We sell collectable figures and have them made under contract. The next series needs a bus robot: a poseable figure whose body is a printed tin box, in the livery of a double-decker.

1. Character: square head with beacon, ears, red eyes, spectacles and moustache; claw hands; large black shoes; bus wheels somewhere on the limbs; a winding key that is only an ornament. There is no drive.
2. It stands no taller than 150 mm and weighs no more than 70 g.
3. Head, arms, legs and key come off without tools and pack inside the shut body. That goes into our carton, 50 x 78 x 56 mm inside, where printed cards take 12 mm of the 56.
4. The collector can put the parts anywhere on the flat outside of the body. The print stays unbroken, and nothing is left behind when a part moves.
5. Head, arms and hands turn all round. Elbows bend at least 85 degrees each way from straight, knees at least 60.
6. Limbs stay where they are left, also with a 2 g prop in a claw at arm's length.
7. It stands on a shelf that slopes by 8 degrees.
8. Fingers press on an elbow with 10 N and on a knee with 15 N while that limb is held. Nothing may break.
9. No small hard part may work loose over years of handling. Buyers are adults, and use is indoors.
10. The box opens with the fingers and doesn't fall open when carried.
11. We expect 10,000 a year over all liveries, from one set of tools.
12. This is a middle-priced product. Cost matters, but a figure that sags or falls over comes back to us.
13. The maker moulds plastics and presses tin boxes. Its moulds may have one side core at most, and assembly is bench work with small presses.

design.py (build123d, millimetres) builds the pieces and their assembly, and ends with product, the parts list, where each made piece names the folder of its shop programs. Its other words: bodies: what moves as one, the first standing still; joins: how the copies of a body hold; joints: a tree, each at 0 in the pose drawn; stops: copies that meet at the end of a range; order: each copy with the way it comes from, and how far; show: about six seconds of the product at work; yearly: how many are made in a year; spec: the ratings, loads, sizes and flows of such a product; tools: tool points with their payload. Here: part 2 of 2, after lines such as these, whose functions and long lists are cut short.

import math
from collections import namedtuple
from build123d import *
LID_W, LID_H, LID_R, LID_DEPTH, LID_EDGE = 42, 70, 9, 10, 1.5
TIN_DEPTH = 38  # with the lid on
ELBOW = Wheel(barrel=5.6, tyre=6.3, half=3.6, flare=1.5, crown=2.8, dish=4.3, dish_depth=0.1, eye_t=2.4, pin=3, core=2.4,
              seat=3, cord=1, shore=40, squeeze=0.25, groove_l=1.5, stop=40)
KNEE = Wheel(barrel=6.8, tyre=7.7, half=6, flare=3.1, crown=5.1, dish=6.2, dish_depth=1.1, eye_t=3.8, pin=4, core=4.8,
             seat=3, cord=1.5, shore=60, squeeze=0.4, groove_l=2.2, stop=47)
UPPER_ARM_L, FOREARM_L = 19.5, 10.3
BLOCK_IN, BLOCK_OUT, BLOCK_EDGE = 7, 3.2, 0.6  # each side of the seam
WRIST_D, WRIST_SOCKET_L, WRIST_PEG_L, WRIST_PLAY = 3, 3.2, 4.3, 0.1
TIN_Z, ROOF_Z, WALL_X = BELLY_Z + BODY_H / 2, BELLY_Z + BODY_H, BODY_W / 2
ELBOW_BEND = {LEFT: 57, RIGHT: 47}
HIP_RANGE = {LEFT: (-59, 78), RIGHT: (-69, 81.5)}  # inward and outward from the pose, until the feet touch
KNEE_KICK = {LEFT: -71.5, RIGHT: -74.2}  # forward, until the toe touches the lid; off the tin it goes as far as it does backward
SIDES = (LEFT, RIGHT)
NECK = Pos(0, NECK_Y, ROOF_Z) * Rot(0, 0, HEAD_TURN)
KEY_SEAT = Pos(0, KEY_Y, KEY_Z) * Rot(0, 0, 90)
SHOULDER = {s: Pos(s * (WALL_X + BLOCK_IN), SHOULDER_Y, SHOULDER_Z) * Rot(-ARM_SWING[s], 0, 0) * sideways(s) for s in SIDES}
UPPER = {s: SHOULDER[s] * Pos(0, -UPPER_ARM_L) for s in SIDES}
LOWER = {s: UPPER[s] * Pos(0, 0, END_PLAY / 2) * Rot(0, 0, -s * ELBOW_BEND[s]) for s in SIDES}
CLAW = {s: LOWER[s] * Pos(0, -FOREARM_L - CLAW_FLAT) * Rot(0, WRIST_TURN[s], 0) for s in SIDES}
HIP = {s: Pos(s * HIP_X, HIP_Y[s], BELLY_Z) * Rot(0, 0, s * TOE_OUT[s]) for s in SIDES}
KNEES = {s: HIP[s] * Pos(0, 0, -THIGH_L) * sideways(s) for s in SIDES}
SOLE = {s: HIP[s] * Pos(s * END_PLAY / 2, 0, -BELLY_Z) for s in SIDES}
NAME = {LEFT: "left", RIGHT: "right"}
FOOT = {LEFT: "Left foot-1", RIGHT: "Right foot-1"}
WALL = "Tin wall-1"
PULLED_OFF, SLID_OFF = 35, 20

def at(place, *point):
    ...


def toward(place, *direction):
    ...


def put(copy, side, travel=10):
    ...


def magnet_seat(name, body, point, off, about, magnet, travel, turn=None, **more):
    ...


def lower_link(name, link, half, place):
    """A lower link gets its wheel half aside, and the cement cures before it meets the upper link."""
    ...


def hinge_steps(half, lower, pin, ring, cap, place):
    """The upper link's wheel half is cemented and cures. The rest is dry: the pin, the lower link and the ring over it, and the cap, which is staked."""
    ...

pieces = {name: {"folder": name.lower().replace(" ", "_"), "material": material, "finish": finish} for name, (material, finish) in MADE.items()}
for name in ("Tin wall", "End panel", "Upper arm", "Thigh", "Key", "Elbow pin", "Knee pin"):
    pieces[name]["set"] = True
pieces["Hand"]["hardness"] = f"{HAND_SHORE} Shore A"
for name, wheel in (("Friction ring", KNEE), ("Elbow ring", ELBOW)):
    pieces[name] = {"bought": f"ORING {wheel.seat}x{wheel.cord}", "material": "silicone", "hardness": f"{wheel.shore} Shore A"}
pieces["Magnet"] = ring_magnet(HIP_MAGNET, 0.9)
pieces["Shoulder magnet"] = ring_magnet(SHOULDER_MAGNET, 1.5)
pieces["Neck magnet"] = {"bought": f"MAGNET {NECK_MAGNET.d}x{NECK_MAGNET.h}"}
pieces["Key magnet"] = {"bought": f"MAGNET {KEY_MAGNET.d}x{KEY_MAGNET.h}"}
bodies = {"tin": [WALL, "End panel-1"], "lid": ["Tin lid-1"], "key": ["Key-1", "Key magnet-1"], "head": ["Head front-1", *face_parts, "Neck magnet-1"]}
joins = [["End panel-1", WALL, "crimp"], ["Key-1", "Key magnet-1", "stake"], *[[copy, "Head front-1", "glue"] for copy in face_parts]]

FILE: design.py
joints = [
    {"name": "lid", "type": "slide", "on": "tin", "moves": "lid", "at": [0, -TIN_DEPTH / 2, TIN_Z], "axis": [0, -1, 0], "range": [0, 2 * LID_DEPTH],
     "comes_out": True, "holds_by": ["Tin lid-1", WALL]},
    magnet_seat("neck", "head", at(NECK, 0, 0, 0), [0, 0, 1], [0, 0, 1], "Neck magnet-1", PULLED_OFF),
    magnet_seat("key", "key", at(KEY_SEAT, 0, 0, 0), [0, 1, 0], [0, 1, 0], "Key magnet-1", PULLED_OFF, holds_by=["Key magnet-1", "End panel-1"]),
]
stops = []
ahead = toward(NECK, 0, -1, 0)
order = [
    {"group": "head", "steps": [{"put": ["Head back-1"]}, put("Neck magnet-1", ahead), put("Head front-1", ahead), put("Eye-1", ahead), put("Eye-2", ahead),
                                put("Spectacles-1", ahead, 20), put("Ear-1", toward(NECK, 1, 0, 0)), put("Ear-2", toward(NECK, -1, 0, 0)), put("Beacon-1", [0, 0, 1])]},
    {"group": "key", "steps": [{"put": ["Key-1"]}, put("Key magnet-1", [0, -1, 0])]},
]
for n, s in enumerate(SIDES, 1):
    side = NAME[s]
    arm, shell, lower, claw, arm_pin, arm_ring, arm_magnet = (
        f"{piece}-{n}" for piece in ("Upper arm", "Shoulder cover", "Forearm", "Hand", "Elbow pin", "Elbow ring", "Shoulder magnet"))
    upper_leg, lower_leg, leg_pin, leg_ring, leg_magnet = (f"{piece}-{n}" for piece in ("Thigh", "Shin", "Knee pin", "Friction ring", "Magnet"))
    elbow, knee, (arm_cap, leg_cap) = ((f"{piece}-{n}", f"{piece}-{n + 2}") for piece in ("Elbow wheel half", "Knee wheel half", "Hub cap"))
    bodies |= {f"{side} upper arm": [arm, shell, elbow[0], arm_pin, arm_ring, arm_cap, arm_magnet], f"{side} forearm": [lower, elbow[1]], f"{side} hand": [claw],
               f"{side} thigh": [upper_leg, knee[0], leg_pin, leg_ring, leg_cap, leg_magnet], f"{side} shin": [lower_leg, knee[1], FOOT[s]]}
    joins += [[shell, arm, "glue"], [arm, arm_magnet, "stake"], [elbow[0], arm, "glue"], [elbow[1], lower, "glue"],
              [arm_pin, arm, "press"], [arm_pin, arm_cap, "stake"],
              [upper_leg, leg_magnet, "stake"], [knee[0], upper_leg, "glue"], [knee[1], lower_leg, "glue"], [FOOT[s], lower_leg, "glue"],
              [leg_pin, upper_leg, "press"], [leg_pin, leg_cap, "stake"]]
    elbow_ends = [k * (180 - 2 * ELBOW.stop) - ELBOW_BEND[s] for k in (-1, 1)]
    knee_ends = [KNEE_KICK[s], 180 - 2 * KNEE.stop]
    joints += [
        magnet_seat(f"{side} shoulder", f"{side} upper arm", at(SHOULDER[s], 0, 0, -BLOCK_IN), [s, 0, 0], [-1, 0, 0], arm_magnet, PULLED_OFF),
        {"name": f"{side} elbow", "type": "hinge", "on": f"{side} upper arm", "moves": f"{side} forearm", "at": at(UPPER[s], 0, 0, 0), "axis": [-1, 0, 0],
         "range": elbow_ends, "holds_by": [arm_ring, lower]},
        {"name": f"{side} wrist", "type": "turn-slide", "on": f"{side} forearm", "moves": f"{side} hand", "at": at(LOWER[s], 0, -FOREARM_L, 0),
         "axis": toward(LOWER[s], 0, -1, 0), "range": [0, WRIST_PEG_L + 1], "comes_out": True, "holds_by": [claw, lower], "after": {f"{side} shoulder.turn": 45}},
        magnet_seat(f"{side} hip", f"{side} thigh", at(HIP[s], 0, 0, 0), [s, 0, 0], [0, 0, s], leg_magnet, SLID_OFF, HIP_RANGE[s]),
        {"name": f"{side} knee", "type": "hinge", "on": f"{side} thigh", "moves": f"{side} shin", "at": at(KNEES[s], 0, 0, 0), "axis": toward(SOLE[s], 1, 0, 0),
         "range": knee_ends, "lifted": True, "holds_by": [leg_ring, lower_leg]},
    ]
    stops += [*[{"joint": f"{side} elbow", "at": end, "between": [arm, lower]} for end in elbow_ends],
              *[{"joint": f"{side} hip.turn", "at": end, "between": [FOOT[s], FOOT[-s]]} for end in HIP_RANGE[s]],
              {"joint": f"{side} knee", "at": knee_ends[0], "between": [FOOT[s], "Tin lid-1"]},
              {"joint": f"{side} knee", "at": knee_ends[1], "between": [upper_leg, lower_leg]}]
    order += [
        lower_link(f"{side} lower arm", lower, elbow[1], UPPER[s]),
        {"group": f"{side} arm", "steps": [{"put": [arm]}, put(arm_magnet, [-s, 0, 0]), put(shell, [s, 0, 0]),
                                           *hinge_steps(elbow[0], f"{side} lower arm", arm_pin, arm_ring, arm_cap, UPPER[s]), put(claw, toward(LOWER[s], 0, -1, 0))]},
        lower_link(f"{side} lower leg", lower_leg, knee[1], KNEES[s]),
        {"group": f"{side} leg", "steps": [{"put": [upper_leg]}, put(leg_magnet, [0, 0, 1]),
                                           *hinge_steps(knee[0], f"{side} lower leg", leg_pin, leg_ring, leg_cap, KNEES[s]), put(FOOT[s], [0, 0, -1])]},
    ]
order += [{"put": ["End panel-1"]}, put(WALL, [0, -1, 0], 15), put("Tin lid-1", [0, -1, 0], 15),
          *[put(f"@{NAME[s]} leg", [0, 0, -1], 20) for s in SIDES], put("@key", [0, 1, 0], 20),
          *[put(f"@{NAME[s]} arm", [s, 0, 0], 25) for s in SIDES], put("@head", [0, 0, 1], 20)]

# The figure is posed by hand: it has no supply, drive, board or cable, and the key is an ornament.
product = {
    "name": "Magnetic tin-box bus robot",
    "yearly": 10000,  # an estimate for all liveries of the series, made from the same tools
    "pieces": pieces,
    "bodies": bodies,
    "joins": joins,
    "joints": joints,
    "stops": stops,
    "order": order,
    "tools": [{"on": f"Hand-{n}", "at": at(CLAW[s], 0, 0, 0), "payload_kg": 0.002} for n, s in enumerate(SIDES, 1)],
    "show": [
        {"move": {"neck.turn": -55, "left shoulder.turn": 75, "right shoulder.turn": 45, "left hip.turn": -18, "right hip.turn": -19}, "seconds": 1},
        {"move": {"key.turn": 360, "left wrist.turn": 180, "right wrist.turn": 180, "left elbow": -45, "right elbow": 45}, "seconds": 1.2},
        {"move": {"neck.turn": 25, "left shoulder.turn": 150, "right shoulder.turn": 100, "left elbow": 35, "right elbow": -40, "left wrist.turn": 0, "right wrist.turn": 0,
                  "left hip.turn": 5, "right hip.turn": 5}, "seconds": 1},
        {"move": {"left knee": 35, "right knee": -35, "left hip.turn": -18, "right hip.turn": -19, "lid": 2 * LID_DEPTH}, "seconds": 1},
        {"move": {"left knee": 0, "right knee": 0, "lid": 0, "left elbow": 0, "right elbow": 0}, "seconds": 0.9},
        {"move": {"neck.turn": 0, "left shoulder.turn": 0, "right shoulder.turn": 0, "left hip.turn": 0, "right hip.turn": 0}, "seconds": 1},
    ],
    "spec": {"size": [None, None, 130],
             "grams": 59,
             "loads": [{"joint": "left elbow", "newtons": 10}, {"joint": "left knee", "newtons": 15}]},  # fingers on a limb that is held, estimated
}
